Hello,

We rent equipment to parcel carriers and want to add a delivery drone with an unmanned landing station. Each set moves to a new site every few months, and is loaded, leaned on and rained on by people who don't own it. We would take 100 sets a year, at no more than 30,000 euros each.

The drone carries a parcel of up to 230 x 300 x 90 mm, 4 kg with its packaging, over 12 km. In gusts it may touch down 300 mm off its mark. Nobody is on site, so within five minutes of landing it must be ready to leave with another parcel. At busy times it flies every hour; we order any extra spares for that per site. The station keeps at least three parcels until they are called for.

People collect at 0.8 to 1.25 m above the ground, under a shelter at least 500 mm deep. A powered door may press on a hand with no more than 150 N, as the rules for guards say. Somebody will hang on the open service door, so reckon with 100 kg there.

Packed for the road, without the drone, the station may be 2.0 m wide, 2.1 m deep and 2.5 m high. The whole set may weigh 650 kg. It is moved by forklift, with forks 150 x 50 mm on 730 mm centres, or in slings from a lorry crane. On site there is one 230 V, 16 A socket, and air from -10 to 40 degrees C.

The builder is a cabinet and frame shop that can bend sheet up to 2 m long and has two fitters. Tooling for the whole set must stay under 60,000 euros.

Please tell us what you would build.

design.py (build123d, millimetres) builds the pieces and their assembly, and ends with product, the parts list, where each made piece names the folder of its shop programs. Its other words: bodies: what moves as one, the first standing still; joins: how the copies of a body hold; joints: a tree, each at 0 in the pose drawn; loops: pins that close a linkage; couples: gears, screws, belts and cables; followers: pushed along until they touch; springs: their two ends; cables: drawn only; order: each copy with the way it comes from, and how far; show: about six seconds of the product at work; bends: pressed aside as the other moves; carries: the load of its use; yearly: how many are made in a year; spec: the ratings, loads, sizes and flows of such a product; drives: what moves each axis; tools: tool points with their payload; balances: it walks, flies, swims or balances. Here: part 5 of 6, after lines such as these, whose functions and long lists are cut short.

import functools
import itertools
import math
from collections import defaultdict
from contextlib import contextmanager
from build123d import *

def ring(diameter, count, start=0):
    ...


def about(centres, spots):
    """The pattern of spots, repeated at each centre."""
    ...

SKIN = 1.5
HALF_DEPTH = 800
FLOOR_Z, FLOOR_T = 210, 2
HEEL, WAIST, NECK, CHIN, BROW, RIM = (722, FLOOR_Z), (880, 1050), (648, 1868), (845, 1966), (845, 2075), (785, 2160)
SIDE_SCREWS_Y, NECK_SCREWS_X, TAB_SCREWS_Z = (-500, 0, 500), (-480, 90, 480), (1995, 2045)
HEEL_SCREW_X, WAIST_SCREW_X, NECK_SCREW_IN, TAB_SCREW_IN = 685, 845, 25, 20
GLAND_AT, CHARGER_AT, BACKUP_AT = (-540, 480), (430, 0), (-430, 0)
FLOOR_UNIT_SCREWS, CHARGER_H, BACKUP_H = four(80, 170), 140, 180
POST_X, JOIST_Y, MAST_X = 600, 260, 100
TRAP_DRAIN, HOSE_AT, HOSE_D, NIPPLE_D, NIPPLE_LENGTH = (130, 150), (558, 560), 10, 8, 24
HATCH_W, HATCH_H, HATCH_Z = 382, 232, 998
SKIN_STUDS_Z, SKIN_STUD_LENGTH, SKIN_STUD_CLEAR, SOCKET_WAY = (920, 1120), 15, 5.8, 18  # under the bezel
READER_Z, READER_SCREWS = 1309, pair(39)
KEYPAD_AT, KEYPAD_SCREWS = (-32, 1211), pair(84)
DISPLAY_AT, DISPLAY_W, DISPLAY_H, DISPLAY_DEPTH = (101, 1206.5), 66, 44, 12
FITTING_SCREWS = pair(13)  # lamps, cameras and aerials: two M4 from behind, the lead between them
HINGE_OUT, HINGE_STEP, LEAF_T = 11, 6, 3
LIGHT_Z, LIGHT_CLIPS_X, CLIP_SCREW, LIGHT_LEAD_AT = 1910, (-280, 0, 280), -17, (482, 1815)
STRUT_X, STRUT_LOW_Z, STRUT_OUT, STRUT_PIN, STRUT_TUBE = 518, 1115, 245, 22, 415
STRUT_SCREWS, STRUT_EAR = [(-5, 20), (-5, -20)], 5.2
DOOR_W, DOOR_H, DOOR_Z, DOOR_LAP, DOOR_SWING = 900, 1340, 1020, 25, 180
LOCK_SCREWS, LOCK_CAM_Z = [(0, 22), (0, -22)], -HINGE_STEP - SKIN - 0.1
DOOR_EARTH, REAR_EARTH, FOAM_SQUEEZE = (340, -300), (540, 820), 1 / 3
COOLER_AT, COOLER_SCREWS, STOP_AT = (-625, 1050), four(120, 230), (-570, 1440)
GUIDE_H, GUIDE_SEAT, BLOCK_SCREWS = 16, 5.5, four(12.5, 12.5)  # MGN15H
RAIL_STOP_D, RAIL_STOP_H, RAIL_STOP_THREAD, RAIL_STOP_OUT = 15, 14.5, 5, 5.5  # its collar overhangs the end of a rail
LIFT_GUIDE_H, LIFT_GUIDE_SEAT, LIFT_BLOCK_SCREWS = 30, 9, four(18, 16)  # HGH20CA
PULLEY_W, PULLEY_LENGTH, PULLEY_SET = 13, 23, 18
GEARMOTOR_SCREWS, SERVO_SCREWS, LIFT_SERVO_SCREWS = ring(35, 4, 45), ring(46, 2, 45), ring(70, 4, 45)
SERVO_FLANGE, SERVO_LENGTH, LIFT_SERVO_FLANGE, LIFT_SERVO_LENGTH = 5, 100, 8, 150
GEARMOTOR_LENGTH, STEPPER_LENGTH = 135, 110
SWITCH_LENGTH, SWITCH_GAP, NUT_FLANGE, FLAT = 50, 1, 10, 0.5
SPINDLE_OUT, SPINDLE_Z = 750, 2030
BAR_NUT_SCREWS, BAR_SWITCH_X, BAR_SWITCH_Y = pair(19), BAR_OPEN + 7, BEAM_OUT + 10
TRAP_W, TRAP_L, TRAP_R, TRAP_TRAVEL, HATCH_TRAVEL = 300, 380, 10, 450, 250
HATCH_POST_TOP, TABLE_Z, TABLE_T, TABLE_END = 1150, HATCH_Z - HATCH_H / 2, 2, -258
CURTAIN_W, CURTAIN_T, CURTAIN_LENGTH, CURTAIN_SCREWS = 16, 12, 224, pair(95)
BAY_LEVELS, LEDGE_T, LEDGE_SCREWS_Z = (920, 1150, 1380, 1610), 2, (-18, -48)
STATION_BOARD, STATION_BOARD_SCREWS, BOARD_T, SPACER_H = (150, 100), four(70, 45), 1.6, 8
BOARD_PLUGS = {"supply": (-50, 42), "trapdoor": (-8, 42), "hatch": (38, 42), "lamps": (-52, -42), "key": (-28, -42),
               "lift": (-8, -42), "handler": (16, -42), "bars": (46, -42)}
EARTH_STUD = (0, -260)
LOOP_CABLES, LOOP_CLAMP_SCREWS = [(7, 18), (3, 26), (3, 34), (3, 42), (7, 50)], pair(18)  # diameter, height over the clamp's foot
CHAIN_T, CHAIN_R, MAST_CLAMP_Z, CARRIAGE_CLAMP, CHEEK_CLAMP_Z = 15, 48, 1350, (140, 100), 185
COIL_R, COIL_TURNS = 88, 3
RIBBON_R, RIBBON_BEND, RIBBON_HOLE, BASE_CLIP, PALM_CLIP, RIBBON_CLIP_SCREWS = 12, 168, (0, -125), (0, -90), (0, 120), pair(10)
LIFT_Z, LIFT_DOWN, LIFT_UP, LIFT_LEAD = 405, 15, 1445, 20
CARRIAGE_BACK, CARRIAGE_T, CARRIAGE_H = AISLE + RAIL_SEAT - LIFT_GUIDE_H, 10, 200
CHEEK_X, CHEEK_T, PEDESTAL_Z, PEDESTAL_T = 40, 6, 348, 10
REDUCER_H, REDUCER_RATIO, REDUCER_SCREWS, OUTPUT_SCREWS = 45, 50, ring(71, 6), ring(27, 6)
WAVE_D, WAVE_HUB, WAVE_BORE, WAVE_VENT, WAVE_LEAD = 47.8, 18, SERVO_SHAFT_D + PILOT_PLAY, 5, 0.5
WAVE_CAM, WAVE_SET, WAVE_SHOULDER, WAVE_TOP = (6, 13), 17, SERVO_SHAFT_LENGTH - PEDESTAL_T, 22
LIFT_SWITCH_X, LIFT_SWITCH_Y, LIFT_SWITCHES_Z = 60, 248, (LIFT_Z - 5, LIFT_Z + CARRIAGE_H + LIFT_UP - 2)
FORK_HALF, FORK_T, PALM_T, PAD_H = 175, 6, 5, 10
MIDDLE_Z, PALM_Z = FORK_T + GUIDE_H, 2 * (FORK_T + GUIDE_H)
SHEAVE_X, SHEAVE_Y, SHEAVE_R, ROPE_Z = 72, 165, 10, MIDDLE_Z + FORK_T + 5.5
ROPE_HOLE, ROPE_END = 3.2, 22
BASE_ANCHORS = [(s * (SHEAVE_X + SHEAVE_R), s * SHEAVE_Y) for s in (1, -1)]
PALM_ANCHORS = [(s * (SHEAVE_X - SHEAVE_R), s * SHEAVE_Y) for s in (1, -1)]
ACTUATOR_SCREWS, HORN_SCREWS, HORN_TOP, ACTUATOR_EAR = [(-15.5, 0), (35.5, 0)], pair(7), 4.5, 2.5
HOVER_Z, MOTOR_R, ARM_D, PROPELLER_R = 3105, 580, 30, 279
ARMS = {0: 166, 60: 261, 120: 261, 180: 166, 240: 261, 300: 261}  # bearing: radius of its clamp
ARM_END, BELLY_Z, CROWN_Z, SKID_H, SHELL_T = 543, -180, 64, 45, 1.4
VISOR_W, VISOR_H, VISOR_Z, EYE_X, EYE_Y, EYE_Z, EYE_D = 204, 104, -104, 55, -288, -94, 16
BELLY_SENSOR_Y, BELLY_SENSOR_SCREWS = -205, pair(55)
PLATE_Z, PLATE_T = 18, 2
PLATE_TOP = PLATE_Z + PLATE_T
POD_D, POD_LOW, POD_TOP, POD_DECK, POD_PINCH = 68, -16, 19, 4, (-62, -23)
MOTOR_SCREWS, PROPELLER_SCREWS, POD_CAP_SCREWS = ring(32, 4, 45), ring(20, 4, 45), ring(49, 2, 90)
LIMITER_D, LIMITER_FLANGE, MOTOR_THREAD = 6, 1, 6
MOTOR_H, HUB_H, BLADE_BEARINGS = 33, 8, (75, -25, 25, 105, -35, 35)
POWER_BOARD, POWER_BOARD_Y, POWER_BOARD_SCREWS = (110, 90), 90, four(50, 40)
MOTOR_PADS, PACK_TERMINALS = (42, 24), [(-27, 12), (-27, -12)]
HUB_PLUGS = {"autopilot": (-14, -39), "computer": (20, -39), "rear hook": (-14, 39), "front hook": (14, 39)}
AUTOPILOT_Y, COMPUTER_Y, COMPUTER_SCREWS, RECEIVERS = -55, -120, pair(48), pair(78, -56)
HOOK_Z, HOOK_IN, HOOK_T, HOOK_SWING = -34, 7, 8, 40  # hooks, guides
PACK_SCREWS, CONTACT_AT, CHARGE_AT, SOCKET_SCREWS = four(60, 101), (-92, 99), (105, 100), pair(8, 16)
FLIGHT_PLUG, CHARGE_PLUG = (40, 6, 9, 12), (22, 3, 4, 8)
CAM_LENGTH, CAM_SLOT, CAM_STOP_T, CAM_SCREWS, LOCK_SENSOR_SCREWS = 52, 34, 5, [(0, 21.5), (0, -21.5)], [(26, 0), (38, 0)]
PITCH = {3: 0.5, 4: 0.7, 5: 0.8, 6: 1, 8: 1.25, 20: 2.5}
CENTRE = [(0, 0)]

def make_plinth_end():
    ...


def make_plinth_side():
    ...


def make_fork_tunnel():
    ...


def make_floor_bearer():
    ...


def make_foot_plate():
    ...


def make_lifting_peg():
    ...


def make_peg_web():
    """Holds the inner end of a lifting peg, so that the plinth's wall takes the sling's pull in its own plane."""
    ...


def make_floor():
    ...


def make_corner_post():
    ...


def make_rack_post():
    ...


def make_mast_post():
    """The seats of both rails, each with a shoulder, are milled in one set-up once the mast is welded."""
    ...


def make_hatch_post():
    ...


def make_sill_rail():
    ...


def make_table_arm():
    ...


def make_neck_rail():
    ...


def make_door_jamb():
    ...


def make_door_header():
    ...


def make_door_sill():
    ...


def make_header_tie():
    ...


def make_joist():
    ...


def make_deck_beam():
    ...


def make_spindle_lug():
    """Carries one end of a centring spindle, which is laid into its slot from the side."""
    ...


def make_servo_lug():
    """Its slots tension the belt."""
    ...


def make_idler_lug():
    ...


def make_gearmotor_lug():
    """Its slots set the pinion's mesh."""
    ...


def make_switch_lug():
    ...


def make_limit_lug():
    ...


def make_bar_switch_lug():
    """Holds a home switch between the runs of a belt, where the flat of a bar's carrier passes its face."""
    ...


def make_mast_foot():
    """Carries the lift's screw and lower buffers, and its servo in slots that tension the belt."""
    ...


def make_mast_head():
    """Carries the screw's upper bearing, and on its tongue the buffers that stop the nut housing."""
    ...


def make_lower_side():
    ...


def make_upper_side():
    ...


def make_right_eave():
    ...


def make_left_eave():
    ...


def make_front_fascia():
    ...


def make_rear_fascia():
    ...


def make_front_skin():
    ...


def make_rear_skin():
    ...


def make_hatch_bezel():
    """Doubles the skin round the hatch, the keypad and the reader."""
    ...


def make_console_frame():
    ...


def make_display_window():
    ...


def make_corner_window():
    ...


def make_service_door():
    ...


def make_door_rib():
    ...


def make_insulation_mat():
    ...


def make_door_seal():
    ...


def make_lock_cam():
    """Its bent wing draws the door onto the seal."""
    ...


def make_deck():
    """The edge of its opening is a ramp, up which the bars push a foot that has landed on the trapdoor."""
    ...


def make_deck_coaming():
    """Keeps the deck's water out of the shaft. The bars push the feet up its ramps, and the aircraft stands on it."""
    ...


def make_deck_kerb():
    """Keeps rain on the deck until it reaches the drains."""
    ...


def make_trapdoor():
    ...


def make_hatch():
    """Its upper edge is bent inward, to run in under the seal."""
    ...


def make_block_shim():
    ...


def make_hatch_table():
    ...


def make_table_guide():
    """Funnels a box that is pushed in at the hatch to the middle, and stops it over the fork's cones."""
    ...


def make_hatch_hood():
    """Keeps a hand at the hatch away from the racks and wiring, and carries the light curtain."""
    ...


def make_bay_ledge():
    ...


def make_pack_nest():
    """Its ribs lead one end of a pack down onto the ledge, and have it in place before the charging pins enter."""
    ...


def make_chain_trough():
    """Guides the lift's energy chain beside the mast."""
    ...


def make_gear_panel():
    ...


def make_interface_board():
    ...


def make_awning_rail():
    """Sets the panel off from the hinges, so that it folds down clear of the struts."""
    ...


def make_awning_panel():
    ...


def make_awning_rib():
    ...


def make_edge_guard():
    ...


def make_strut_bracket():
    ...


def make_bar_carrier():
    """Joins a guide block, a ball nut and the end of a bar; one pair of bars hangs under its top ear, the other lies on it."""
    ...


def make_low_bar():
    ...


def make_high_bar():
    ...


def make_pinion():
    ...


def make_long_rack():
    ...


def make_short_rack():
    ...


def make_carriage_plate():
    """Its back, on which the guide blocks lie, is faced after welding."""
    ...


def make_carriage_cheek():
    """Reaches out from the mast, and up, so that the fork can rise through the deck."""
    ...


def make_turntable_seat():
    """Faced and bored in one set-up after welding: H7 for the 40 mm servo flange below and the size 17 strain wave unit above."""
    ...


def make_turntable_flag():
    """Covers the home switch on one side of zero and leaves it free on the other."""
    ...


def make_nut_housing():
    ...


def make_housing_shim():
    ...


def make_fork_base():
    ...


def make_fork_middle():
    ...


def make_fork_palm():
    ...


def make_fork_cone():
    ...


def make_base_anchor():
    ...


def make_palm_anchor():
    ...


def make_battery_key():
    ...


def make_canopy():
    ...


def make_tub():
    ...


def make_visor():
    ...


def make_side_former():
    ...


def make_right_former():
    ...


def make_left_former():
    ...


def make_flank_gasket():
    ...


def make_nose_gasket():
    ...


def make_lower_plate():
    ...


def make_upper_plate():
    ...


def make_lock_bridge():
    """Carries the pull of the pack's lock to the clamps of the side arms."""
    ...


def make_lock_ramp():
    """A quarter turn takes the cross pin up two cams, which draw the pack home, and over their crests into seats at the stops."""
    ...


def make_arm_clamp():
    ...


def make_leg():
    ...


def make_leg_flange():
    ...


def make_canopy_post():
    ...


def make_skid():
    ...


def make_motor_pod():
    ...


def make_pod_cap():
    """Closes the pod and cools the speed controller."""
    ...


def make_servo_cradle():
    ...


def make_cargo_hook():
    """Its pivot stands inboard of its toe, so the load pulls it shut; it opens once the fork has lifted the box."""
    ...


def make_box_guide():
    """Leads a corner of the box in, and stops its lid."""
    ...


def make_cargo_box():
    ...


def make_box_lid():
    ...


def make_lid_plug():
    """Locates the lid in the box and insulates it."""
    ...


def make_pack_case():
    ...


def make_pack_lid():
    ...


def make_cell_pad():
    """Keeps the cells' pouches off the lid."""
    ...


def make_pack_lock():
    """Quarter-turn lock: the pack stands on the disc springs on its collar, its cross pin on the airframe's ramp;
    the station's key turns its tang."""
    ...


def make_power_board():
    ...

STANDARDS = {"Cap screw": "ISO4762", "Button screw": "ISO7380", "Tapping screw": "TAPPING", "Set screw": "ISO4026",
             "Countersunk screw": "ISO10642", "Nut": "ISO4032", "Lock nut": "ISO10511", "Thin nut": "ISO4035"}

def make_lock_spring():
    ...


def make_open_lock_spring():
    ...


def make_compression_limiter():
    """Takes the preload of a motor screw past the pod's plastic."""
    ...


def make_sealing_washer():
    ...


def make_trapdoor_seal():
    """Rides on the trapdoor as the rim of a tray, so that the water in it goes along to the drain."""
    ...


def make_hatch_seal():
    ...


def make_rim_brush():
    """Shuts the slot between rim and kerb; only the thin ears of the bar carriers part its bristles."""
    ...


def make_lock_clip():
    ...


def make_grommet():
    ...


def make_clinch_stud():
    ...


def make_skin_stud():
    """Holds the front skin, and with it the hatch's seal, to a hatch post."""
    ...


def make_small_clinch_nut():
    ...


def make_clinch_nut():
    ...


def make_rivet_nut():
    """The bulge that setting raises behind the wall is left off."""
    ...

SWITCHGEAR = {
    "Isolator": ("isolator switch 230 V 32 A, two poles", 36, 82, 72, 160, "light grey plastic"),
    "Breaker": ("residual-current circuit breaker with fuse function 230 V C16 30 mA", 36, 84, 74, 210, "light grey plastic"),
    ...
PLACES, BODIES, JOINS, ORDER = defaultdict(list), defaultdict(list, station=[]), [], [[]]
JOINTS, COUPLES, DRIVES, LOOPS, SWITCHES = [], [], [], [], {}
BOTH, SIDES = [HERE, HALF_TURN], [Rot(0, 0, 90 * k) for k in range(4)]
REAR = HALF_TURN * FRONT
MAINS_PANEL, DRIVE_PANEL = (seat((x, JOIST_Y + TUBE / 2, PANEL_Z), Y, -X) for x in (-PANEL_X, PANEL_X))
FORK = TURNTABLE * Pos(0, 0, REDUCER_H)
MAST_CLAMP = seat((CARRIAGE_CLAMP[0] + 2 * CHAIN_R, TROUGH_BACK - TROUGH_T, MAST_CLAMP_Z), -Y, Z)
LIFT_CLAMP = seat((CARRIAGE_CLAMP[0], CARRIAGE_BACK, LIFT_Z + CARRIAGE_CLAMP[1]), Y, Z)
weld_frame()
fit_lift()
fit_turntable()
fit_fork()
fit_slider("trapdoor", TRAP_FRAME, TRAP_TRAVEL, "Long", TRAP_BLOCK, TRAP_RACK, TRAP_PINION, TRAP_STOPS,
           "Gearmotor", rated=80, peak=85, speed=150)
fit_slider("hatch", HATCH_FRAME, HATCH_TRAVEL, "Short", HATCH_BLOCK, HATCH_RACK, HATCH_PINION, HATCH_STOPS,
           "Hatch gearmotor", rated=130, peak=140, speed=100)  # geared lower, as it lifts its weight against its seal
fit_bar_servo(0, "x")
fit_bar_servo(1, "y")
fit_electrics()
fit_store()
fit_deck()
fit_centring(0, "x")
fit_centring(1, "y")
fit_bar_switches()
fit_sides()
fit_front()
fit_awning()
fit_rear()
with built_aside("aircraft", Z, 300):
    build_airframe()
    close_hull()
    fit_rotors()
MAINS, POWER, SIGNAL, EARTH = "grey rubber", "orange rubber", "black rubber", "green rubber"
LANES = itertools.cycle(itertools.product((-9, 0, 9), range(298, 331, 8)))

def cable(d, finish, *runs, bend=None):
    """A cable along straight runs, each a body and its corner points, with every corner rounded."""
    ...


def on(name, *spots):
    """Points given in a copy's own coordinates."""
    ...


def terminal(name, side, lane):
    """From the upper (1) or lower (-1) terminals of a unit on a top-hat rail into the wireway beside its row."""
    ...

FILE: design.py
def jumper(d, finish, first, first_side, second, second_side):
    lane = next(LANES)
    a, b = terminal(first, first_side, lane), terminal(second, second_side, lane)
    riser = [] if abs(a[1][2] - b[1][2]) < 1 else [(lane[0] - 55, lane[1], end[1][2]) for end in (a, b)]
    cable(d, finish, ("station", *a, *riser, *b[::-1]))


def feeder(source, side, riser_x, z):
    """From a unit or a plug of the interface board, along a riser behind the posts, to a height."""
    lane = next(LANES)
    if source == "Interface board-1":
        (x, y, low), = on(source, (*BOARD_PLUGS[side], BOARD_T))
        start = [(x, y, low), (x, 322, low)]
    else:
        start = terminal(source, side, lane)
    _, y, way = start[-1]
    return [*start, (riser_x + lane[0], y, way), (riser_x + lane[0], y, z)]


def forward(source, side, z, y):
    """Up or down the right-hand riser, and forward past the racks."""
    run = feeder(source, side, 500, z)
    return [*run, (run[-1][0], y, z)]


def tail(name, length, lead=30):
    """Into the back of a motor, a switch or a fitting."""
    return on(name, (0, 0, -length - lead), (0, 0, -length))


def wire_supplies():
    inlet = feeder("Isolator-1", 1, GLAND_AT[0], 500)
    cable(10, MAINS, ("station", *inlet, (*GLAND_AT, 380), (*GLAND_AT, 140)))
    for link in (("Isolator-1", -1, "Breaker-1", -1), ("Breaker-1", 1, "Terminal block-1", 1), ("Terminal block-1", 1, "Surge protector-1", 1),
                 ("Terminal block-1", -1, "Logic supply-1", 1), ("Terminal block-1", -1, "Drive supply-1", -1)):
        jumper(6, MAINS, *link)
    for link in (("Drive supply-1", 1, "Contactor-1", -1), ("Contactor-1", -1, "Terminal block-2", 1), ("Logic supply-1", -1, "Terminal block-2", -1),
                 ("Terminal block-2", -1, "Terminal block-3", -1), ("Terminal block-3", 1, "Stepper drive-1", -1),
                 *(("Terminal block-2", 1, f"Servo drive-{k}", -1) for k in (1, 2, 3, 4))):
        jumper(6, POWER, *link)
    for link in (("Logic supply-1", 1, "Safety relay-1", -1), ("Safety relay-1", 1, "Contactor-1", 1), ("Terminal block-3", -1, "Station computer-1", -1),
                 ("Terminal block-3", 1, "Router-1", 1), ("Station computer-1", -1, "Router-1", -1),
                 ("Station computer-1", 1, "Stepper drive-1", -1), ("Stepper drive-1", 1, "Servo drive-4", 1),
                 *((f"Servo drive-{k}", 1, f"Servo drive-{k + 1}", 1) for k in (1, 2, 3))):
        jumper(4, SIGNAL, *link)
    for source, (x, _), high, finish in (("Terminal block-1", CHARGER_AT, CHARGER_H, MAINS), ("Logic supply-1", BACKUP_AT, BACKUP_H, POWER)):
        run = feeder(source, -1, math.copysign(500, x), FLOOR_Z + high / 2)
        cable(7, finish, ("station", *run, (run[-1][0], 155, run[-1][2])))
    for k, z in enumerate(BAY_LEVELS):
        (x, y, end), lane = on(f"Charge plug-{k + 1}", (0, 0, 12))[0], 380 + 10 * k
        cable(6, POWER, ("station", (lane, 120, FLOOR_Z + CHARGER_H), (lane, 120, 420), (lane, JOIST_Y, 420), (lane, JOIST_Y, z - 75),
                         (x, y, z - 75), (x, y, end)))
    for d, finish, source, end in ((10, MAINS, "Terminal block-1", tail("Air conditioner-1", -16, 90)),
                                   (5, SIGNAL, "Safety relay-1", tail("Stop box-1", 0, 60)),
                                   (4, SIGNAL, "Safety relay-1", tail("Door switch-2", 0, 40))):
        run = feeder(source, 1, 530, end[0].Z)
        cable(d, finish, ("station", *run, (run[-1][0], end[0].Y, end[0].Z), *end))


def wire_earth():
    """From the mains terminal block to the stud, and from there to a bared screw of each skin and of the door."""
    x, y, z = (MAINS_PANEL * Pos(*EARTH_STUD, 16)).position
    cable(4, EARTH, ("station", *feeder("Terminal block-1", -1, -500, z), (x, 325, z), (x, y, z)))
    stud, low, wall = [(x, y, z), (x, 345, z)], FLOOR_Z + 30, HALF_DEPTH - 50
    for s in (1, -1):
        heel = (s * HEEL_SCREW_X, SIDE_SCREWS_Y[2])
        cable(4, EARTH, ("station", *stud, (x, 345, low), (x, 530, low), (s * 640, 530, low), (*heel, low), (*heel, FLOOR_Z + SKIN + 4)))
    nut = (-STRUT_X - STRUT_SCREWS[0][0], STRUT_LOW_Z - STRUT_SCREWS[0][1])
    cable(4, EARTH, ("station", *stud, (x, 345, 780), (nut[0], 345, 780), (nut[0], -wall, 780), (nut[0], -wall, nut[1]),
                     (nut[0], 11 - HALF_DEPTH, nut[1])))
    fixed, high = REAR_EARTH
    hinge = [(-fixed, wall, high), (-fixed, HALF_DEPTH - 12, high)]
    cable(4, EARTH, ("station", *stud, (-fixed, 345, z), (-fixed, wall, z), *hinge))
    x, y, z = (REAR * Pos(0, DOOR_Z) * Pos(*DOOR_EARTH, HINGE_STEP - 12)).position
    cable(4, EARTH, ("station", *hinge[::-1], (-fixed + 40, wall, high - 160)), ("service door", (x - 50, wall, z - 80), (x, wall, z), (x, y, z)))


def wire_axes():
    board, relay = "Interface board-1", "Safety relay-1"
    (x, y, z), = on(board, (*BOARD_PLUGS["supply"], BOARD_T))
    for run in (terminal("Terminal block-3", -1, (0, 322)), terminal("Station computer-1", -1, (0, 322)), feeder(relay, -1, -55, z + 40)):
        cable(4, SIGNAL, ("station", *run, (x, 322, z + 40), (x, 322, z), (x, y, z)))
    end = tail("Lift servo-1", LIFT_SERVO_LENGTH, 50)
    cable(9, POWER, ("station", *feeder("Servo drive-4", 1, 50, end[0].Z + 80), *end))
    for role in ("lift home", "lift limit"):
        end = tail(SWITCHES[role], SWITCH_LENGTH)
        cable(3, SIGNAL, ("station", *feeder(board, "lift", LIFT_SWITCH_X, end[0].Z), *end))
    for source, side, name, length, z, d in (
            ("Servo drive-1", 1, "Servo-2", SERVO_LENGTH, 1900, 7), ("Servo drive-2", 1, "Servo-3", SERVO_LENGTH, 1900, 7),
            (board, "trapdoor", "Gearmotor-1", GEARMOTOR_LENGTH, 1880, 5), (board, "trapdoor", SWITCHES["trapdoor"], SWITCH_LENGTH, 1890, 3),
            (board, "trapdoor", SWITCHES["trapdoor open"], SWITCH_LENGTH, 1876, 3),
            (board, "hatch", "Hatch gearmotor-1", GEARMOTOR_LENGTH, 520, 5), (board, "hatch", SWITCHES["hatch"], SWITCH_LENGTH, 510, 3),
            (relay, 1, "Door switch-1", 0, 500, 3)):
        end = tail(name, length)
        cable(d, POWER if d > 3 else SIGNAL, ("station", *forward(source, side, z, end[0].Y), (end[0].X, end[0].Y, z), *end))
    end = tail("Box switch-1", SWITCH_LENGTH, 12)
    cable(3, SIGNAL, ("station", *forward(board, "hatch", 800, end[0].Y), (230, end[0].Y, 800), (230, end[0].Y, end[0].Z), *end))
    for k in (1, 2):
        end, top = tail(f"Light curtain-{k}", 0, 10), TABLE_Z + HATCH_H + 60
        run = forward(relay, 1, 780, -720)
        cable(3, SIGNAL, ("station", *run, (run[-1][0], -720, top), (end[0].X, -720, top), (end[0].X, -720, end[0].Z), *end))
    for k, side in enumerate(SIDES):
        drop = [(side * Pos(BAR_SWITCH_X, 540, z)).position for z in (1910, SPINDLE_Z)]
        cable(3, SIGNAL, ("station", *forward(board, "bars", drop[0].Z, drop[0].Y), *drop, *on(SWITCHES[f"bar {k}"], (0, 0, -SWITCH_LENGTH))))


def wire_handler():
    """Five cables run in an energy chain from the trough's clamp to the carriage's. Three go on as a spiral lead round the
    pedestal to the clamp under the fork; the key's is a flat cable that rolls round the end of the middle stage, like the ropes."""
    board, fork, low, high = "Interface board-1", FORK.position.Z, LIFT_Z - 130, LIFT_Z + CARRIAGE_H + 15
    (far, _, _), (near, _, clamp_z) = MAST_CLAMP.position, LIFT_CLAMP.position

    def chain(y):
        return "lift", (far, y, low + 2 * CHAIN_R), (far, y, low), (near, y, low), (near, y, clamp_z - 30)

    def spiral(height):
        steps, start, end = 8 * COIL_TURNS, LIFT_Z + CHEEK_CLAMP_Z, fork - height
        turns = [Vector(COIL_R + 7, 0, start + (end - start) * n / steps).rotate(Axis.Z, -45 * n) for n in range(1, steps)]
        x = CHEEK_X + CHEEK_T + height
        return [("lift", (near, 170, high), (x, 70, start), (x, -25, start), *turns[:steps // 2]),
                ("turntable", *turns[steps // 2:], (COIL_R, 28, end), (COIL_R, -32, end))]

    middle = CARRIAGE_BACK + LOOP_CABLES[2][1]
    cable(CHAIN_T, "black plastic", ("station", (far, middle, MAST_CLAMP_Z - 30)), chain(middle), bend=CHAIN_R)
    for k, (source, side, name, length) in enumerate((
            ("Servo drive-3", 1, "Servo-1", SERVO_LENGTH), (board, "handler", SWITCHES["turntable"], SWITCH_LENGTH),
            (board, "handler", SWITCHES["fork"], SWITCH_LENGTH), (board, "key", "Key actuator-1", 0),
            ("Stepper drive-1", 1, "Fork motor-1", STEPPER_LENGTH))):
        (d, height), top, end = LOOP_CABLES[k], 1600 + 10 * k, tail(name, length, 25)
        fixed_y, y, z = (MAST_CLAMP * Pos(0, 0, height)).position.Y, CARRIAGE_BACK + height, fork - height
        run = feeder(source, side, 55, top)
        runs = [("station", *run, (far, run[-1][1], top), (far, fixed_y, top), (far, fixed_y, MAST_CLAMP_Z - 60)),
                (*chain(y), (near, y, high))]
        if k < 2:
            under = LIFT_Z + 170 + 12 * k
            runs += [("lift", (near, 165, high), (0, 150 + 12 * k, high), (0, 120, under), (0, end[0].Y, under), end[1])]
        elif name == "Key actuator-1":
            d, lower, upper = 2, *(fork + (FORK_T + PALM_Z) / 2 + s * RIBBON_R for s in (-1, 1))
            runs += [*spiral(height), ("turntable", (50, -68, z + 20), (*RIBBON_HOLE, z + 20), (*RIBBON_HOLE, lower), (0, BASE_CLIP[1] + 20, lower)),
                     ("fork", (0, RIBBON_BEND + RIBBON_R, lower), (0, RIBBON_BEND + RIBBON_R, upper)),
                     ("palm", (*PALM_CLIP, upper), (0, 30, upper))]
        elif d > 3:
            runs += [*spiral(height), ("turntable", (125, -55, z), (125, -70, end[0].Z), *end)]
        else:
            runs += [*spiral(height), ("turntable", (106, -32, z + 20), (106, 110, z + 20), *end)]
        cable(d, POWER if d > 3 else SIGNAL, *runs, bend=CHAIN_R)


def lay_ropes_and_hose():
    for s, (outer, _), (inner, _) in zip((1, -1), BASE_ANCHORS, PALM_ANCHORS):
        y, turn, z = s * (SHEAVE_Y - ROPE_END), -s * (SHEAVE_Y + SHEAVE_R), FORK.position.Z + ROPE_Z
        cable(1, "steel", ("turntable", (outer, y, z)), ("fork", (outer, turn, z), (inner, turn, z)), ("palm", (inner, y, z)), bend=SHEAVE_R)
    cable(HOSE_D, "white rubber", ("trapdoor", *tail("Drain nipple-1", NIPPLE_LENGTH, 170)[::-1]),
          ("station", (TRAP_DRAIN[0] + TRAP_TRAVEL / 2, 200, 1790), (400, 380, 1750), (*HOSE_AT, 1700), (*HOSE_AT, 160)))


def wire_fittings():
    board, computer, router, wall = "Interface board-1", "Station computer-1", "Router-1", 17 - HALF_DEPTH
    for source, side, name in ((computer, 1, "Code reader-1"), (computer, 1, "Keypad-1"), (computer, 1, "Display module-1"),
                               (board, "lamps", "Presence dome-1"), (computer, 1, "Turret camera-1")):
        end = tail(name, {"Code reader-1": 36, "Keypad-1": 22, "Display module-1": DISPLAY_DEPTH}.get(name, 0), 55)
        z = end[0].Z if name == "Turret camera-1" else 1895
        cable(4, SIGNAL, ("station", *forward(source, side, z, end[0].Y), (end[0].X, end[0].Y, z), *end))
    for name in ("Paddle swivel-1", "Paddle swivel-2"):
        end = tail(name, 0, 17)
        cable(4, SIGNAL, ("station", *forward(router, 1, 1925, wall), (math.copysign(680, end[0].X), wall, 1925), *end))
    for source, side, name, s in ((computer, 1, "Deck camera-1", 1), (router, 1, "Reference antenna-1", 1), (computer, 1, "Weather sensor-1", -1)):
        end = tail(name, 0, 14)
        x, _, z = end[0]
        cable(4, SIGNAL, ("station", *forward(source, side, 1915, s * wall), (x, s * wall, 1915), (x, s * wall, BROW[1]), (x, s * -740, z), *end))
    end = tail("Beacon base-1", 0, 24)
    cable(4, SIGNAL, ("station", *forward(board, "lamps", 1905, -745), (-660, -745, 1905), (end[0].X, end[0].Y, 1985), *end))
    x, z = LIGHT_LEAD_AT
    cable(3, SIGNAL, ("station", *forward(board, "lamps", z, -700), (x, -750, z), (x, -845, z)),
          ("awning", (x + 5, -845, LIGHT_Z - 25), *on("Light bar-1", (485, 0, 7), (452, 0, 7))))


def wire_chopper():
    """On the drives' side of the contactor, so that it also takes what they feed back in a stop."""
    jumper(6, POWER, "Terminal block-2", 1, "Brake chopper-1", -1)


def air_cable(d, finish, *points):
    cable(d, finish, ("flight", *[(x, y, z + HOVER_Z) for x, y, z in points]))


def wire_aircraft():
    board = PLATE_TOP + SPACER_H + BOARD_T
    plugs = {name: (x, POWER_BOARD_Y + y) for name, (x, y) in HUB_PLUGS.items()}
    for s, (x, y) in zip((1, -1), about([(0, POWER_BOARD_Y)], PACK_TERMINALS)):  # the lugs lie flat on the screw terminals
        start, lane = CONTACT_AT[0] + FLIGHT_PLUG[0] / 2 + 1, CONTACT_AT[1] + 4 * s
        air_cable(7, POWER, (start - 30, lane, PLATE_TOP + 12), (start - 30, lane, 54), (start + 8, y, 54), (x - 12, y, board + 11), (x, y, board + 9))
    for k, (bearing, radius) in enumerate(ARMS.items()):
        def arm(*spots):
            return [Vector(spot).rotate(Axis.Z, bearing) for spot in spots]
        sx, sy = (round(v) and math.copysign(1, v) for v in tuple(arm((10, 0, 0))[0])[:2])
        pad_at = (sx * MOTOR_PADS[0], POWER_BOARD_Y + sy * MOTOR_PADS[1])
        ways = {0: [(sx * 100, 55, 46), (sx * 130, 50, 26), (sx * 128, 30, 0), (sx * 128, 0, 0)],
                1: [(sx * 50, 180, 38), (sx * 65, 185, 0), *arm((205, 0, 0))],
                -1: [(sx * 58, 10, 46), (sx * 58, -70, 44), (sx * 131, -90, 34), (sx * 131, -100, 0), (sx * 125, -135, 0), *arm((185, 0, 0))]}
        air_cable(5, POWER, (*pad_at, board), (*pad_at, 58), *ways[sy], *arm((radius, 0, 0), (MOTOR_R - 14, 0, 0), (MOTOR_R - 6, 0, POD_LOW + 10)))
        for x, y in ring(17, 3):  # the motor's three phases
            air_cable(3, POWER, *arm((MOTOR_R + x, y, POD_LOW + 10), (MOTOR_R + x, y, POD_TOP)))
        air_cable(1.2, SIGNAL, *arm((MOTOR_R, 13, POD_LOW + 6), (MOTOR_R, 17, POD_LOW + 6), (MOTOR_R, 17, POD_LOW - PLATE_T)))
    pilot_top = PLATE_TOP + 19
    air_cable(3, SIGNAL, (*plugs["autopilot"], board), (*plugs["autopilot"], 52), (-26, AUTOPILOT_Y + 12, 52), (-26, AUTOPILOT_Y + 12, pilot_top))
    air_cable(3, POWER, (*plugs["computer"], board), (*plugs["computer"], 52), (20, -76, 52), (20, -90, 40))
    air_cable(3, SIGNAL, (0, AUTOPILOT_Y - 22, 30), (0, -90, 30))
    air_cable(2, SIGNAL, (CONTACT_AT[0] + 8, CONTACT_AT[1], PLATE_TOP + 12), (CONTACT_AT[0] + 8, CONTACT_AT[1], 42), (-72, 40, 42), (-72, 20, 54),
              (-34, AUTOPILOT_Y + 12, 54), (-34, AUTOPILOT_Y + 12, pilot_top))
    air_cable(2, SIGNAL, (44, 0, 27), (53, 0, 27), (51, -12, 50), (34, AUTOPILOT_Y + 12, 50), (34, AUTOPILOT_Y + 12, pilot_top))
    for s in (1, -1):
        air_cable(3, SIGNAL, (s * 42, RECEIVERS[0][1], 27), (s * (RECEIVERS[0][0] - 24), RECEIVERS[0][1], 27))
        air_cable(3, SIGNAL, (s * 20, -150, 30), (s * 20, -185, 30), (s * 55, -195, 0), (s * 55, -198, -40), (s * 55, -235, EYE_Z), (s * 55, EYE_Y + 20, EYE_Z))
        plug = plugs["rear hook" if s > 0 else "front hook"]
        start = [(*plug, board), (*plug, 56), *([(-50, 180, 36)] if s > 0 else [(34, -140, 56), (50, -180, 32)])]
        air_cable(3, SIGNAL, *start, (s * -50, s * 192, 0), (s * -50, s * 192, HOOK_Z), (s * -32, s * 192, HOOK_Z))
    air_cable(3, SIGNAL, (0, -150, 28), (0, -180, 28), (-70, -190, 5), (-70, -198, -60), (0, BELLY_SENSOR_Y, -130), (0, BELLY_SENSOR_Y, BELLY_Z))
    for name, body in (("Pack case-1", "station"), ("Pack case-2", "pack")):
        for d, run in ((6, [(30, 90, 30), (30, 95, 30)]), (6, [(-15, -40, 44), (15, -40, 44)]),
                       (6, [(6, 100, 32), (-35, 93.4, 32), (-62, 93.4, 25), (-72, 95, 25)]), (6, [(-92, 90, 25), (-92, 92.5, 25)]),
                       (4, [(50, 97, 12), (55, 92.7, 12), (70, 92.7, 12), (94, 99, 12)])):
            cable(d, POWER, (body, *on(name, *run)))


wire_supplies()
wire_earth()
wire_axes()
wire_handler()
lay_ropes_and_hose()
wire_fittings()
wire_chopper()
wire_aircraft()


# ---------------------------------------------------------------- pieces

STEEL, SHEET_STEEL, STAINLESS = "mild steel S235", "steel DC01", "stainless steel 304"
ALLOY, SHEET_ALLOY, PROFILE_ALLOY = "aluminium 6061-T6", "aluminium 5052-H32", "aluminium 6063-T6"
WHITE, SHELL_WHITE, CHARCOAL = "#eceef2 paint", "#ecebef paint", "#252b31 paint"
BLACK, BLACK_ANODISED = "black plastic", "black anodised aluminium"
SERVO = "servo motor 48 V 100 W, 0.32 N m, with multi-turn absolute encoder, shaft 8 x 30"
LIFT_SERVO = "servo motor 48 V 400 W, 1.27 N m, with absolute encoder and brake, shaft 14 x 35"
GEARMOTOR = "planetary gear motor 24 V 20 W, 30:1, 1.5 N m, with encoder and power-off brake, shaft 8 x 40"
HATCH_GEARMOTOR = "planetary gear motor 24 V 20 W, 50:1, 2.5 N m, with encoder and power-off brake, shaft 8 x 40"
STEPPER = "closed-loop stepper gear motor 48 V 2 A, 10:1, 4.7 N m"
REDUCER = "strain wave reducer size 17, 50:1, with crossed-roller bearing"
ACTUATOR = "low-profile servo actuator 5 V 10 W, 2.5 N m"
KEY_ACTUATOR = "low-profile servo actuator 24 V 10 W, 2.5 N m"
OUTRUNNER = "brushless motor 6210, 130 KV, 48 V 900 W, on two ball bearings"
IDLER = "smooth belt idler 32 x 11 with ball bearing, on an M6 stud"
GAS_SPRING = "lockable gas spring 22/10, stroke 325, 200 N"
COOLER = "cabinet air conditioner 230 V 400 W with PTC heater, thermostat and thermal fuse"
DOOR_LOCK = "quarter-turn cabinet lock, wing knob with key cylinder"
DISC_SPRINGS = "stack of eight disc spring washers DIN 2093 C20, free height 9.2"
LIP_SEAL = "flocked EPDM lip seal for sliding panes, 5 x 2.5, 0.05 N a mm"


def made(material, finish):
    return {"material": material, "finish": finish}


def bought(name, finish, grams, material="steel", threads=None):
    return {"bought": name, "finish": finish, "grams": grams, "material": material, **({"threads": threads} if threads else {})}


def tapped(d, spots, start, end, pitch=None):
    return [{"male": False, "d": d, "pitch": pitch or PITCH[d], "from": [x, y, start], "to": [x, y, end]} for x, y in spots]


def stud(d, start, end, pitch=None):
    return [{"male": True, "d": d, "pitch": pitch or PITCH[d], "from": [0, 0, start], "to": [0, 0, end]}]


def hub_thread(bore, hub, z=PULLEY_SET):
    return [{"male": False, "d": 4, "pitch": PITCH[4], "from": [hub / 2, 0, z], "to": [bore / 2, 0, z]}]


def fitting(name, finish, grams):
    return bought(name, finish, grams, "PC", tapped(4, FITTING_SCREWS, 0, 8))


PIECES = {
    "Plinth end": made(STEEL, CHARCOAL),
    "Plinth side": made(STEEL, CHARCOAL),
    "Fork tunnel": made(STEEL, CHARCOAL),
    "Floor bearer": made(STEEL, CHARCOAL),
    "Foot plate": made(STEEL, CHARCOAL),
    "Lifting peg": made(STEEL, CHARCOAL),
    "Peg web": made(STEEL, CHARCOAL),
    "Floor": made(STEEL, CHARCOAL),
    "Corner post": made(STEEL, CHARCOAL),
    "Rack post": made(STEEL, CHARCOAL),
    "Mast post": made(STEEL, CHARCOAL),
    "Hatch post": made(STEEL, CHARCOAL),
    "Sill rail": made(STEEL, CHARCOAL),
    "Table arm": made(STEEL, CHARCOAL),
    "Neck rail": made(STEEL, CHARCOAL),
    "Door jamb": made(STEEL, CHARCOAL),
    "Door header": made(STEEL, CHARCOAL),
    "Door sill": made(STEEL, CHARCOAL),
    "Header tie": made(STEEL, CHARCOAL),
    "Joist": made(STEEL, CHARCOAL),
    "Deck beam": made(STEEL, CHARCOAL),
    "Spindle lug": made(STEEL, CHARCOAL),
    "Servo lug": made(STEEL, CHARCOAL),
    "Idler lug": made(STEEL, CHARCOAL),
    "Gearmotor lug": made(STEEL, CHARCOAL),
    "Switch lug": made(STEEL, CHARCOAL),
    "Limit lug": made(STEEL, CHARCOAL),
    "Bar switch lug": made(STEEL, CHARCOAL),
    "Mast foot": made(STEEL, CHARCOAL),
    "Mast head": made(STEEL, CHARCOAL),
    "Lower side": made(SHEET_ALLOY, WHITE),
    "Upper side": made(SHEET_ALLOY, WHITE),
    "Right eave": made(SHEET_STEEL, WHITE),
    "Left eave": made(SHEET_STEEL, WHITE),
    "Front fascia": made(SHEET_STEEL, WHITE),
    "Rear fascia": made(SHEET_STEEL, WHITE),
    "Front skin": made(SHEET_STEEL, WHITE),
    "Rear skin": made(SHEET_STEEL, WHITE),
    "Hatch bezel": made(SHEET_ALLOY, "#c22a35 paint"),
    "Console frame": made(STAINLESS, "stainless steel"),
    "Display window": made("acrylic", "#22222a plastic"),

    "Corner window": made("acrylic", "#22222a plastic"),
    "Service door": made(SHEET_ALLOY, WHITE),
    "Door rib": made(PROFILE_ALLOY, WHITE),
    "Insulation mat": made("foam", "light grey plastic"),
    "Door seal": made("foam", "black rubber"),
    "Lock cam": made(STAINLESS, "stainless steel"),
    "Deck": made(SHEET_ALLOY, "#b9bcc0 paint"),
    "Deck coaming": made(SHEET_ALLOY, "#b9bcc0 paint"),
    "Deck kerb": made("rubber EPDM", "black rubber"),
    "Trapdoor": made(SHEET_ALLOY, "#b9bcc0 paint"),
    "Hatch": made(SHEET_ALLOY, "#c4c5bf paint"),
    "Block shim": made(STAINLESS, "stainless steel"),
    "Hatch table": made(STAINLESS, "stainless steel"),
    "Table guide": made("acetal (POM)", BLACK),
    "Hatch hood": made(SHEET_ALLOY, WHITE),
    "Bay ledge": made(SHEET_ALLOY, "aluminium"),
    "Pack nest": made("acetal (POM)", BLACK),
    "Chain trough": made(SHEET_ALLOY, "aluminium"),
    "Gear panel": made("galvanised steel DX51D", "zinc steel"),
    "Interface board": made("FR4", "green plastic"),
    "Awning rail": made(SHEET_ALLOY, WHITE),
    "Awning panel": made(SHEET_ALLOY, "#26262a paint"),
    "Awning rib": made(PROFILE_ALLOY, "#26262a paint"),
    "Edge guard": made("rubber EPDM", "#d2bd4a plastic"),
    "Strut bracket": made(STAINLESS, "stainless steel"),
    "Bar carrier": made(STEEL, "zinc steel"),
    "Low bar": made(PROFILE_ALLOY, "aluminium"),
    "High bar": made(PROFILE_ALLOY, "aluminium"),
    "Pinion": made("steel C45", "blackened steel"),
    "Long rack": made("steel C45", "blackened steel"),
    "Short rack": made("steel C45", "blackened steel"),
    "Carriage plate": made(SHEET_ALLOY, "aluminium"),
    "Carriage cheek": made(SHEET_ALLOY, "aluminium"),
    "Turntable seat": made(SHEET_ALLOY, "aluminium"),
    "Turntable flag": made(STEEL, "zinc steel"),
    "Nut housing": made(ALLOY, "aluminium"),
    "Housing shim": made(STAINLESS, "stainless steel"),
    "Fork base": made(ALLOY, "aluminium"),
    "Fork middle": made(ALLOY, "aluminium"),
    "Fork palm": made(ALLOY, "aluminium"),
    "Fork cone": made(ALLOY, "aluminium"),
    "Base anchor": made(ALLOY, "aluminium"),
    "Palm anchor": made(ALLOY, "aluminium"),
    "Battery key": made(ALLOY, "aluminium"),
    "Canopy": made("PC", SHELL_WHITE),
    "Tub": made("PC", SHELL_WHITE),
    "Visor": made("PA12", SHELL_WHITE),
    "Side former": made("PA12", "white plastic"),
    "Right former": made("PA12", "white plastic"),
    "Left former": made("PA12", "white plastic"),
    "Lower plate": made("aluminium 7075-T6", BLACK_ANODISED),
    "Upper plate": made("aluminium 7075-T6", BLACK_ANODISED),
    "Lock bridge": made(SHEET_ALLOY, BLACK_ANODISED),
    "Lock ramp": made("stainless steel 420", "stainless steel"),
    "Arm clamp": made(ALLOY, BLACK_ANODISED),
    "Leg": made(ALLOY, "aluminium"),
    "Leg flange": made(ALLOY, BLACK_ANODISED),
    "Canopy post": made(ALLOY, "aluminium"),
    "Skid": made("PA6-GF30", BLACK),
    "Motor pod": made("PA6-GF30", BLACK),
    "Pod cap": made(SHEET_ALLOY, BLACK_ANODISED),
    "Servo cradle": made("PA12", BLACK),
    "Cargo hook": made(ALLOY, "aluminium"),
    "Box guide": made("PA12", BLACK),
    "Cargo box": made("PP", "#45484c plastic"),
    "Box lid": made("ABS", "#45484c plastic"),
    "Lid plug": made("foam", "light grey plastic"),
    "Pack case": made("PC-ABS V0", "dark grey plastic"),
    "Pack lid": made(SHEET_ALLOY, "aluminium"),
    "Cell pad": made("foam", "black rubber"),
    "Pack lock": made(ALLOY, "aluminium"),
    "Power board": made("FR4", "green plastic"),
    "Lock spring": bought(f"{DISC_SPRINGS}, 220 N at 6.6", "stainless steel", 7, "spring steel"),
    "Open lock spring": bought(f"{DISC_SPRINGS}, 120 N at 8.1", "stainless steel", 7, "spring steel"),
    "Compression limiter": bought("knurled flanged compression limiter for M4, 6 x 4", "brass", 0.9, "brass"),
    "Sealing washer": bought("bonded sealing washer 4.3 x 14, stainless", "stainless steel", 1.2),
    "Flank gasket": bought("EPDM H-section seal for 1.5 mm sheet, 390 long", "white rubber", 5, "rubber EPDM"),
    "Nose gasket": bought("EPDM H-section seal for 1.5 mm sheet, 460 long", "white rubber", 6, "rubber EPDM"),
    "Trapdoor seal": bought(f"{LIP_SEAL}, 1400 long", "black rubber", 10, "rubber EPDM"),
    "Hatch seal": bought(f"{LIP_SEAL}, 1270 long", "black rubber", 9, "rubber EPDM"),
    "Rim brush": {**bought("self-adhesive strip brush seal 23 high with membrane, 1392 long", BLACK, 130, "TPE"), "flexible": True},
    "Lock clip": {"bought": "DIN6799 8"},
    "Grommet": bought("cable grommet for a 9 mm hole", "black rubber", 0.5, "rubber"),
    "Clinch stud": bought("flush self-clinching stud M4 x 20", "zinc steel", 1.8, threads=stud(4, 1, 18)),
    "Skin stud": bought("flush self-clinching stud M5 x 15", "zinc steel", 2.2, threads=stud(5, 1, SKIN_STUD_LENGTH - SKIN)),
    "Small clinch nut": {"bought": "CLINCH M4", "finish": "stainless steel"},
    "Clinch nut": {"bought": "CLINCH M5", "finish": "stainless steel"},
    "Rivet nut": bought("flush knurled blind rivet nut M5", "stainless steel", 1.6, threads=tapped(5, CENTRE, -3, -12)),
    "Door magnet": bought("coded actuator for a magnetic safety switch", "grey plastic", 35, "PA6"),
    "Rope terminal": bought("swaged threaded terminal M3 for 1 mm wire rope", "stainless steel", 1.3, threads=stud(3, -10, 14)),
    "Cable clamp": bought("rubber-lined cable clamp, five ways", BLACK, 14, "PA6"),
    "Ribbon clip": bought("flat cable clamp 9 x 2", BLACK, 2, "PA6"),
    "Drain pipe": bought("PVC pipe 20 x 1.5, 1950 long", "grey plastic", 240, "PVC"),
    "Drain nipple": bought("hose nipple 8 mm", "brass", 4, "brass"),
    "Cross pin": bought("hardened dowel pin ISO 8734 4 x 30, stainless", "stainless steel", 3),
    "Fork pad": {"bought": "FOOT 20x10"},
    "Board spacer": bought("hexagon spacer M3 x 8, male and female", "brass", 1.4, "brass", tapped(3, CENTRE, SPACER_H, 2) + stud(3, 0, -6)),
    "Shoulder screw": bought("shoulder screw ISO 7379 8 x 10 M6, stainless", "stainless steel", 11, threads=stud(6, 0, -11)),
    "Levelling foot": bought("levelling foot M20 x 100, 15 kN", "zinc steel", 560, threads=stud(20, 30, 125)),
    "Gland": bought("cable gland M20 x 1.5", BLACK, 12, "PA6", stud(20, 0, -14, 1.5)),
    "Lift buffer": bought("rubber buffer 20 x 38 with M6 stud", "black rubber", 17, "rubber", stud(6, 0, -10)),
    "Rail stop": bought("stop pin M4 with polyurethane buffer collar 15 x 4", "blackened steel", 8, threads=stud(4, 0, -RAIL_STOP_THREAD)),
    "Long rail": bought("linear guide MGN15H", "steel", 530),
    "Short rail": bought("linear guide MGN15H", "steel", 360),
    "Guide block": bought("linear guide MGN15H", "steel", 92, threads=tapped(3, BLOCK_SCREWS, GUIDE_H, GUIDE_H - 5)),
    "Lift rail": bought("linear guide HGH20CA", "steel", 3700),
    "Lift block": bought("linear guide HGH20CA", "steel", 300, threads=tapped(5, LIFT_BLOCK_SCREWS, LIFT_GUIDE_H, LIFT_GUIDE_H - 7.5)),
    "Bearing flange": bought("flanged ball bearing unit KFL001", "zinc steel", 50),
    "Bearing ring": bought("flanged ball bearing unit KFL001", "steel", 22),
    "Thrust housing": bought("fixed bearing unit FK15 with two 7002 bearings and lock nut", "blackened steel", 260),
    "Thrust ring": bought("fixed bearing unit FK15 with two 7002 bearings and lock nut", "steel", 65),
    "Bar spindle": bought("ball screw 1610, left and right hand, with two nuts", "steel", 2000),
    "Bar nut": bought("ball screw 1610, left and right hand, with two nuts", "steel", 190),
    "Lift screw": bought("ball screw 2020 with nut", "steel", 3600),
    "Lift nut": bought("ball screw 2020 with nut", "steel", 340),
    "Small pulley": bought("toothed pulley HTD 5M, 15 teeth, bore 8", "aluminium", 17, "aluminium", hub_thread(8, 20)),
    "Lift pulley": bought("toothed pulley HTD 5M, 20 teeth, bore 14", "aluminium", 29, "aluminium", hub_thread(14, 26)),
    "Cross pulley": bought("toothed pulley HTD 5M, 20 teeth, bore 12", "aluminium", 31, "aluminium", hub_thread(12, 26)),
    "Large pulley": bought("toothed pulley HTD 5M, 30 teeth, bore 12", "aluminium", 65, "aluminium", hub_thread(12, 26)),
    "Cross belt": bought("toothed belt HTD 3150-5M-9", "black rubber", 80, "rubber"),
    "Inner belt": bought("toothed belt HTD 3100-5M-9", "black rubber", 79, "rubber"),
    "Bar belt": bought("toothed belt HTD 650-5M-9", "black rubber", 17, "rubber"),
    "Lift belt": bought("toothed belt HTD 325-5M-9", "black rubber", 9, "rubber"),
    "Idler stud": bought(IDLER, "steel", 12, threads=stud(6, 0, -15)),
    "Idler roller": bought(IDLER, "aluminium", 24, "aluminium"),
    "Servo": bought(SERVO, "black paint", 400),
    "Servo rotor": bought(SERVO, "steel", 70),
    "Lift servo": bought(LIFT_SERVO, "black paint", 1550),
    "Lift rotor": bought(LIFT_SERVO, "steel", 210),
    "Gearmotor": bought(GEARMOTOR, "zinc steel", 700, threads=tapped(4, GEARMOTOR_SCREWS, 0, -8)),
    "Gearmotor shaft": bought(GEARMOTOR, "steel", 90),
    "Hatch gearmotor": bought(HATCH_GEARMOTOR, "zinc steel", 700, threads=tapped(4, GEARMOTOR_SCREWS, 0, -8)),
    "Hatch gearmotor shaft": bought(HATCH_GEARMOTOR, "steel", 90),
    "Fork motor": bought(STEPPER, "black paint", 620, threads=tapped(4, GEARMOTOR_SCREWS, 0, -8)),
    "Fork motor shaft": bought(STEPPER, "steel", 85),
    "Reducer housing": bought(REDUCER, "steel", 420),
    "Flexspline": bought(REDUCER, "steel", 230, threads=tapped(5, OUTPUT_SCREWS, REDUCER_H, REDUCER_H - 9)),
    "Wave generator": bought(REDUCER, "steel", 90, threads=hub_thread(WAVE_BORE - 2 * FLAT, WAVE_HUB, WAVE_SET)),
    "Actuator": bought(ACTUATOR, BLACK, 52, "aluminium"),
    "Actuator horn": bought(ACTUATOR, "aluminium", 4, "aluminium", tapped(3, HORN_SCREWS, HORN_TOP, 0.5)),
    "Key actuator": bought(KEY_ACTUATOR, BLACK, 52, "aluminium"),
    "Key actuator horn": bought(KEY_ACTUATOR, "aluminium", 4, "aluminium", tapped(3, HORN_SCREWS, HORN_TOP, 0.5)),
    "Sheave hub": bought("grooved ball bearing 5 x 22 x 7 for wire rope", "steel", 4),
    "Sheave": bought("grooved ball bearing 5 x 22 x 7 for wire rope", "steel", 12),
    "Fixed leaf": bought("stepped butt hinge 66 x 56, stainless", "#77787a paint", 70),
    "Moving leaf": bought("stepped butt hinge 66 x 56, stainless", "#77787a paint", 35),
    "Strut tube": bought(GAS_SPRING, "#8b8c90 paint", 480),
    "Strut rod": bought(GAS_SPRING, "stainless steel", 290),
    "Lock housing": bought(DOOR_LOCK, BLACK, 30, "zinc"),
    "Lock knob": bought(DOOR_LOCK, BLACK, 30, "zinc", tapped(5, CENTRE, LOCK_CAM_Z - 3, 1)),
    "Beacon base": fitting("LED beacon 24 V 5 W, amber", BLACK, 160),
    "Beacon lens": bought("LED beacon 24 V 5 W, amber", "#f0781e plastic", 130, "PC"),
    "Presence dome": fitting("presence sensor with lamp 24 V 4 W", "#a9abad plastic", 140),
    "Turret camera": fitting("turret camera PoE 4 W", "white plastic", 280),
    "Turret glass": bought("turret camera PoE 4 W", BLACK, 6, "glass"),
    "Paddle swivel": fitting("LTE paddle antenna on a swivel", BLACK, 50),
    "Paddle": bought("LTE paddle antenna on a swivel", "#9a9ba3 plastic", 50, "ABS"),
    "Deck camera": fitting("deck camera with two Wi-Fi aerials, PoE 6 W", "white plastic", 560),
    "Deck camera visor": bought("deck camera with two Wi-Fi aerials, PoE 6 W", "#3a3d42 plastic", 50, "PC"),
    "Reference antenna": fitting("GNSS RTK reference antenna 5 V", "white plastic", 210),
    "Weather sensor": fitting("ultrasonic wind and rain sensor 24 V 1 W", "white plastic", 260),
    "Stop box": fitting("emergency stop button in a box, two channels, 24 V", "yellow plastic", 150),
    "Stop button": bought("emergency stop button in a box, two channels, 24 V", "red plastic", 20, "PC"),
    "Door switch": fitting("coded magnetic safety switch 24 V, two channels, closed with its actuator within 5 mm", "grey plastic", 30),
    "Light curtain": bought("safety light curtain bar 24 V 2 W, 14 mm resolution", "yellow paint", 70, "aluminium", tapped(3, CURTAIN_SCREWS, 0, 6)),
    "Display module": bought("display module 2.8 inch, USB 5 V 1 W", BLACK, 45, "PC"),
    "Light bar": bought("LED light bar 24 V 12 W", "#4d4446 plastic", 260, "aluminium"),
    "Light clip": bought("mounting clip for the light bar", "white plastic", 3, "PA6"),
    "Code reader": bought("code reader module USB 5 V", "#1c1216 plastic", 130, "PC", tapped(3, READER_SCREWS, 0, 4.5)),
    "Reader glass": bought("code reader module USB 5 V", "#eef0fa plastic", 10, "glass"),
    "Keypad": bought("vandal-proof keypad, 12 keys, USB 5 V", "stainless steel", 420, threads=tapped(3, KEYPAD_SCREWS, 0, 4.5)),
    "Air conditioner": bought(COOLER, WHITE, 16000, threads=tapped(5, COOLER_SCREWS, 0, 12) + tapped(20, CENTRE, 0, 16, 1.5)),
    "Home switch": bought("factor 1 inductive proximity switch M8, 24 V, 2 mm on steel and aluminium", "nickel", 14, "brass", stud(8, 0, -SWITCH_LENGTH)),
    "Box switch": bought("diffuse optical proximity switch M8, 24 V, set to 5 mm", "nickel", 14, "brass", stud(8, 0, -SWITCH_LENGTH)),
    "Din rail": bought("top-hat rail EN 60715 35 x 7.5", "zinc steel", 115),
    "Charger": bought("battery charger 230 V to 4 x 50.4 V, 1500 W, with thermal fuse", "dark grey paint", 7500),
    "Backup battery": bought("lead-acid backup battery module 24 V 26 Ah with fuse", "black paint", 18000),
    "Side arm": bought("carbon fibre tube 30 x 27 x 395, cut and drilled", SHELL_WHITE, 82, "carbon fibre"),
    "Corner arm": bought("carbon fibre tube 30 x 27 x 300, cut and drilled", SHELL_WHITE, 62, "carbon fibre"),
    "Rotor stator": bought(OUTRUNNER, "copper", 150, threads=tapped(4, MOTOR_SCREWS, 0, MOTOR_THREAD)),
    "Rotor bell": bought(OUTRUNNER, "#3c3e42 paint", 100, threads=tapped(3, PROPELLER_SCREWS, MOTOR_H, MOTOR_H - 6)),
    "Left propeller": bought("carbon propeller 22 x 7.8 inch, anticlockwise", "#77797e plastic", 62, "carbon fibre"),
    "Right propeller": bought("carbon propeller 22 x 7.8 inch, clockwise", "#77797e plastic", 62, "carbon fibre"),
    "Speed controller": bought("speed controller 14S 61 V 40 A, supply current limited to 20 A, CAN", BLACK, 42, "aluminium"),
    "Position lamp": bought("LED position lamp 5 V 1 W", "white plastic", 7, "PC"),
    "Nose camera": bought("camera module 5 V 1 W, 16 mm barrel", BLACK, 9, "aluminium"),
    "Belly sensor": bought("downward camera with rangefinder 5 V 2 W", BLACK, 55, "ABS", tapped(4, BELLY_SENSOR_SCREWS, 0, 8)),
    "Autopilot": bought("flight controller 5 V 3 W on a damping pad", "orange plastic", 70, "aluminium"),
    "Mission computer": bought("mission computer with cellular modem and radio 5 V 12 W", "aluminium", 210, "aluminium"),
    "Satellite receiver": bought("GNSS RTK receiver with antenna 5 V 0.5 W", BLACK, 38, "ABS"),
    "Pack socket": bought("blind-mate battery connector 60 V 150 A, floating 6 mm pins and sense pins", "yellow plastic", 34, "PA6"),
    "Charge plug": bought("blind-mate charging connector 60 V 30 A, floating 3 mm pins and sense pins", "yellow plastic", 14, "PA6"),
    "Pack contact": bought("blind-mate battery connector 60 V 150 A, shrouded low-force sleeves, 15 N to part", "yellow plastic", 58, "PA6"),
    "Charge contact": bought("blind-mate charging connector 60 V 30 A, shrouded low-force sleeves, 6 N to mate", "yellow plastic", 20, "PA6"),
    "Lock sensor": bought("miniature inductive proximity sensor 5 V, range 3 mm", BLACK, 5, "PA6", tapped(3, LOCK_SENSOR_SCREWS, 0, 6)),
    "Cell block": bought("lithium polymer battery 6S 22.2 V 16 Ah", "#8fa3b8 plastic", 1900, "lithium cell"),
    "Pack monitor": bought("battery protection board BMS 12S 150 A, 200 A peak, with fuse, thermistor, shunt and CAN", "green plastic", 36, "FR4"),
}
for name, entry in PIECES.items():
    if "bought" not in entry:
        entry["folder"] = name.lower().replace(" ", "_")
for name, (sold_as, *_, grams, finish) in SWITCHGEAR.items():
    PIECES[name] = bought(sold_as, finish, grams, "PC V0")
for name in PLACES:
    kind, _, size = name.rpartition(" ")
    if kind in STANDARDS and name not in PIECES:
        PIECES[name] = {"bought": f"{STANDARDS[kind]} {size}", "finish": "stainless steel"}


def copies(name, piece):
    return [place * piece for place in PLACES[name]]


def rotors(turns):
    return {f"rotor {k + 1}": 360 * turns for k in range(len(ARMS))}


if __name__ == "__main__":
    assembly = Compound(children=[
        *copies("Plinth end", make_plinth_end()),  # Plinth end
        *copies("Plinth side", make_plinth_side()),  # Plinth side
        *copies("Fork tunnel", make_fork_tunnel()),  # Fork tunnel
        *copies("Floor bearer", make_floor_bearer()),  # Floor bearer
        *copies("Foot plate", make_foot_plate()),  # Foot plate
        *copies("Lifting peg", make_lifting_peg()),  # Lifting peg
        *copies("Peg web", make_peg_web()),  # Peg web
        *copies("Floor", make_floor()),  # Floor
        *copies("Corner post", make_corner_post()),  # Corner post
        *copies("Rack post", make_rack_post()),  # Rack post
        *copies("Mast post", make_mast_post()),  # Mast post
        *copies("Hatch post", make_hatch_post()),  # Hatch post
        *copies("Sill rail", make_sill_rail()),  # Sill rail
        *copies("Table arm", make_table_arm()),  # Table arm
        *copies("Neck rail", make_neck_rail()),  # Neck rail
        *copies("Door jamb", make_door_jamb()),  # Door jamb
        *copies("Door header", make_door_header()),  # Door header
        *copies("Door sill", make_door_sill()),  # Door sill
        *copies("Header tie", make_header_tie()),  # Header tie
        *copies("Joist", make_joist()),  # Joist
        *copies("Deck beam", make_deck_beam()),  # Deck beam
        *copies("Spindle lug", make_spindle_lug()),  # Spindle lug
        *copies("Servo lug", make_servo_lug()),  # Servo lug
        *copies("Idler lug", make_idler_lug()),  # Idler lug
        *copies("Gearmotor lug", make_gearmotor_lug()),  # Gearmotor lug
        *copies("Switch lug", make_switch_lug()),  # Switch lug
        *copies("Limit lug", make_limit_lug()),  # Limit lug
        *copies("Bar switch lug", make_bar_switch_lug()),  # Bar switch lug
        *copies("Mast foot", make_mast_foot()),  # Mast foot
        *copies("Mast head", make_mast_head()),  # Mast head
        *copies("Lower side", make_lower_side()),  # Lower side
        *copies("Upper side", make_upper_side()),  # Upper side
        *copies("Right eave", make_right_eave()),  # Right eave
        *copies("Left eave", make_left_eave()),  # Left eave
        *copies("Front fascia", make_front_fascia()),  # Front fascia
        *copies("Rear fascia", make_rear_fascia()),  # Rear fascia
        *copies("Front skin", make_front_skin()),  # Front skin
        *copies("Rear skin", make_rear_skin()),  # Rear skin
        *copies("Hatch bezel", make_hatch_bezel()),  # Hatch bezel
        *copies("Console frame", make_console_frame()),  # Console frame
        *copies("Display window", make_display_window()),  # Display window
        *copies("Corner window", make_corner_window()),  # Corner window
        *copies("Service door", make_service_door()),  # Service door
        *copies("Door rib", make_door_rib()),  # Door rib
        *copies("Insulation mat", make_insulation_mat()),  # Insulation mat
        *copies("Door seal", make_door_seal()),  # Door seal
        *copies("Lock cam", make_lock_cam()),  # Lock cam
        *copies("Deck", make_deck()),  # Deck
        *copies("Deck coaming", make_deck_coaming()),  # Deck coaming
        *copies("Deck kerb", make_deck_kerb()),  # Deck kerb
        *copies("Trapdoor", make_trapdoor()),  # Trapdoor
        *copies("Hatch", make_hatch()),  # Hatch
        *copies("Block shim", make_block_shim()),  # Block shim
        *copies("Hatch table", make_hatch_table()),  # Hatch table
        *copies("Table guide", make_table_guide()),  # Table guide
        *copies("Hatch hood", make_hatch_hood()),  # Hatch hood
        *copies("Bay ledge", make_bay_ledge()),  # Bay ledge
        *copies("Pack nest", make_pack_nest()),  # Pack nest
        *copies("Chain trough", make_chain_trough()),  # Chain trough
        *copies("Gear panel", make_gear_panel()),  # Gear panel
        *copies("Interface board", make_interface_board()),  # Interface board
        *copies("Awning rail", make_awning_rail()),  # Awning rail
        *copies("Awning panel", make_awning_panel()),  # Awning panel
        *copies("Awning rib", make_awning_rib()),  # Awning rib
        *copies("Edge guard", make_edge_guard()),  # Edge guard
        *copies("Strut bracket", make_strut_bracket()),  # Strut bracket
        *copies("Bar carrier", make_bar_carrier()),  # Bar carrier
        *copies("Low bar", make_low_bar()),  # Low bar
        *copies("High bar", make_high_bar()),  # High bar
        *copies("Pinion", make_pinion()),  # Pinion
        *copies("Long rack", make_long_rack()),  # Long rack
        *copies("Short rack", make_short_rack()),  # Short rack
        *copies("Carriage plate", make_carriage_plate()),  # Carriage plate
        *copies("Carriage cheek", make_carriage_cheek()),  # Carriage cheek
        *copies("Turntable seat", make_turntable_seat()),  # Turntable seat
        *copies("Turntable flag", make_turntable_flag()),  # Turntable flag
        *copies("Nut housing", make_nut_housing()),  # Nut housing
        *copies("Housing shim", make_housing_shim()),  # Housing shim
        *copies("Fork base", make_fork_base()),  # Fork base
        *copies("Fork middle", make_fork_middle()),  # Fork middle
        *copies("Fork palm", make_fork_palm()),  # Fork palm
        *copies("Fork cone", make_fork_cone()),  # Fork cone
        *copies("Base anchor", make_base_anchor()),  # Base anchor
        *copies("Palm anchor", make_palm_anchor()),  # Palm anchor
        *copies("Battery key", make_battery_key()),  # Battery key
        *copies("Canopy", make_canopy()),  # Canopy
        *copies("Tub", make_tub()),  # Tub
        *copies("Visor", make_visor()),  # Visor
        *copies("Side former", make_side_former()),  # Side former
        *copies("Right former", make_right_former()),  # Right former
        *copies("Left former", make_left_former()),  # Left former
        *copies("Lower plate", make_lower_plate()),  # Lower plate
        *copies("Upper plate", make_upper_plate()),  # Upper plate
        *copies("Lock bridge", make_lock_bridge()),  # Lock bridge
        *copies("Lock ramp", make_lock_ramp()),  # Lock ramp
        *copies("Arm clamp", make_arm_clamp()),  # Arm clamp
        *copies("Leg", make_leg()),  # Leg
        *copies("Leg flange", make_leg_flange()),  # Leg flange
        *copies("Canopy post", make_canopy_post()),  # Canopy post
        *copies("Skid", make_skid()),  # Skid
        *copies("Motor pod", make_motor_pod()),  # Motor pod
        *copies("Pod cap", make_pod_cap()),  # Pod cap
        *copies("Servo cradle", make_servo_cradle()),  # Servo cradle
        *copies("Cargo hook", make_cargo_hook()),  # Cargo hook
        *copies("Box guide", make_box_guide()),  # Box guide
        *copies("Cargo box", make_cargo_box()),  # Cargo box
        *copies("Box lid", make_box_lid()),  # Box lid
        *copies("Lid plug", make_lid_plug()),  # Lid plug
        *copies("Pack case", make_pack_case()),  # Pack case
        *copies("Pack lid", make_pack_lid()),  # Pack lid
        *copies("Cell pad", make_cell_pad()),  # Cell pad
        *copies("Pack lock", make_pack_lock()),  # Pack lock
        *copies("Power board", make_power_board()),  # Power board
        *copies("Lock spring", make_lock_spring()),  # Lock spring
        *copies("Open lock spring", make_open_lock_spring()),  # Open lock spring
        *copies("Compression limiter", make_compression_limiter()),  # Compression limiter
        *copies("Sealing washer", make_sealing_washer()),  # Sealing washer
        *copies("Flank gasket", make_flank_gasket()),  # Flank gasket
        *copies("Nose gasket", make_nose_gasket()),  # Nose gasket
        *copies("Trapdoor seal", make_trapdoor_seal()),  # Trapdoor seal
        *copies("Hatch seal", make_hatch_seal()),  # Hatch seal
        *copies("Rim brush", make_rim_brush()),  # Rim brush
        *copies("Lock clip", make_lock_clip()),  # Lock clip
        *copies("Grommet", make_grommet()),  # Grommet
        *copies("Clinch stud", make_clinch_stud()),  # Clinch stud
        *copies("Skin stud", make_skin_stud()),  # Skin stud
        *copies("Small clinch nut", make_small_clinch_nut()),  # Small clinch nut
        *copies("Clinch nut", make_clinch_nut()),  # Clinch nut
        *copies("Rivet nut", make_rivet_nut()),  # Rivet nut
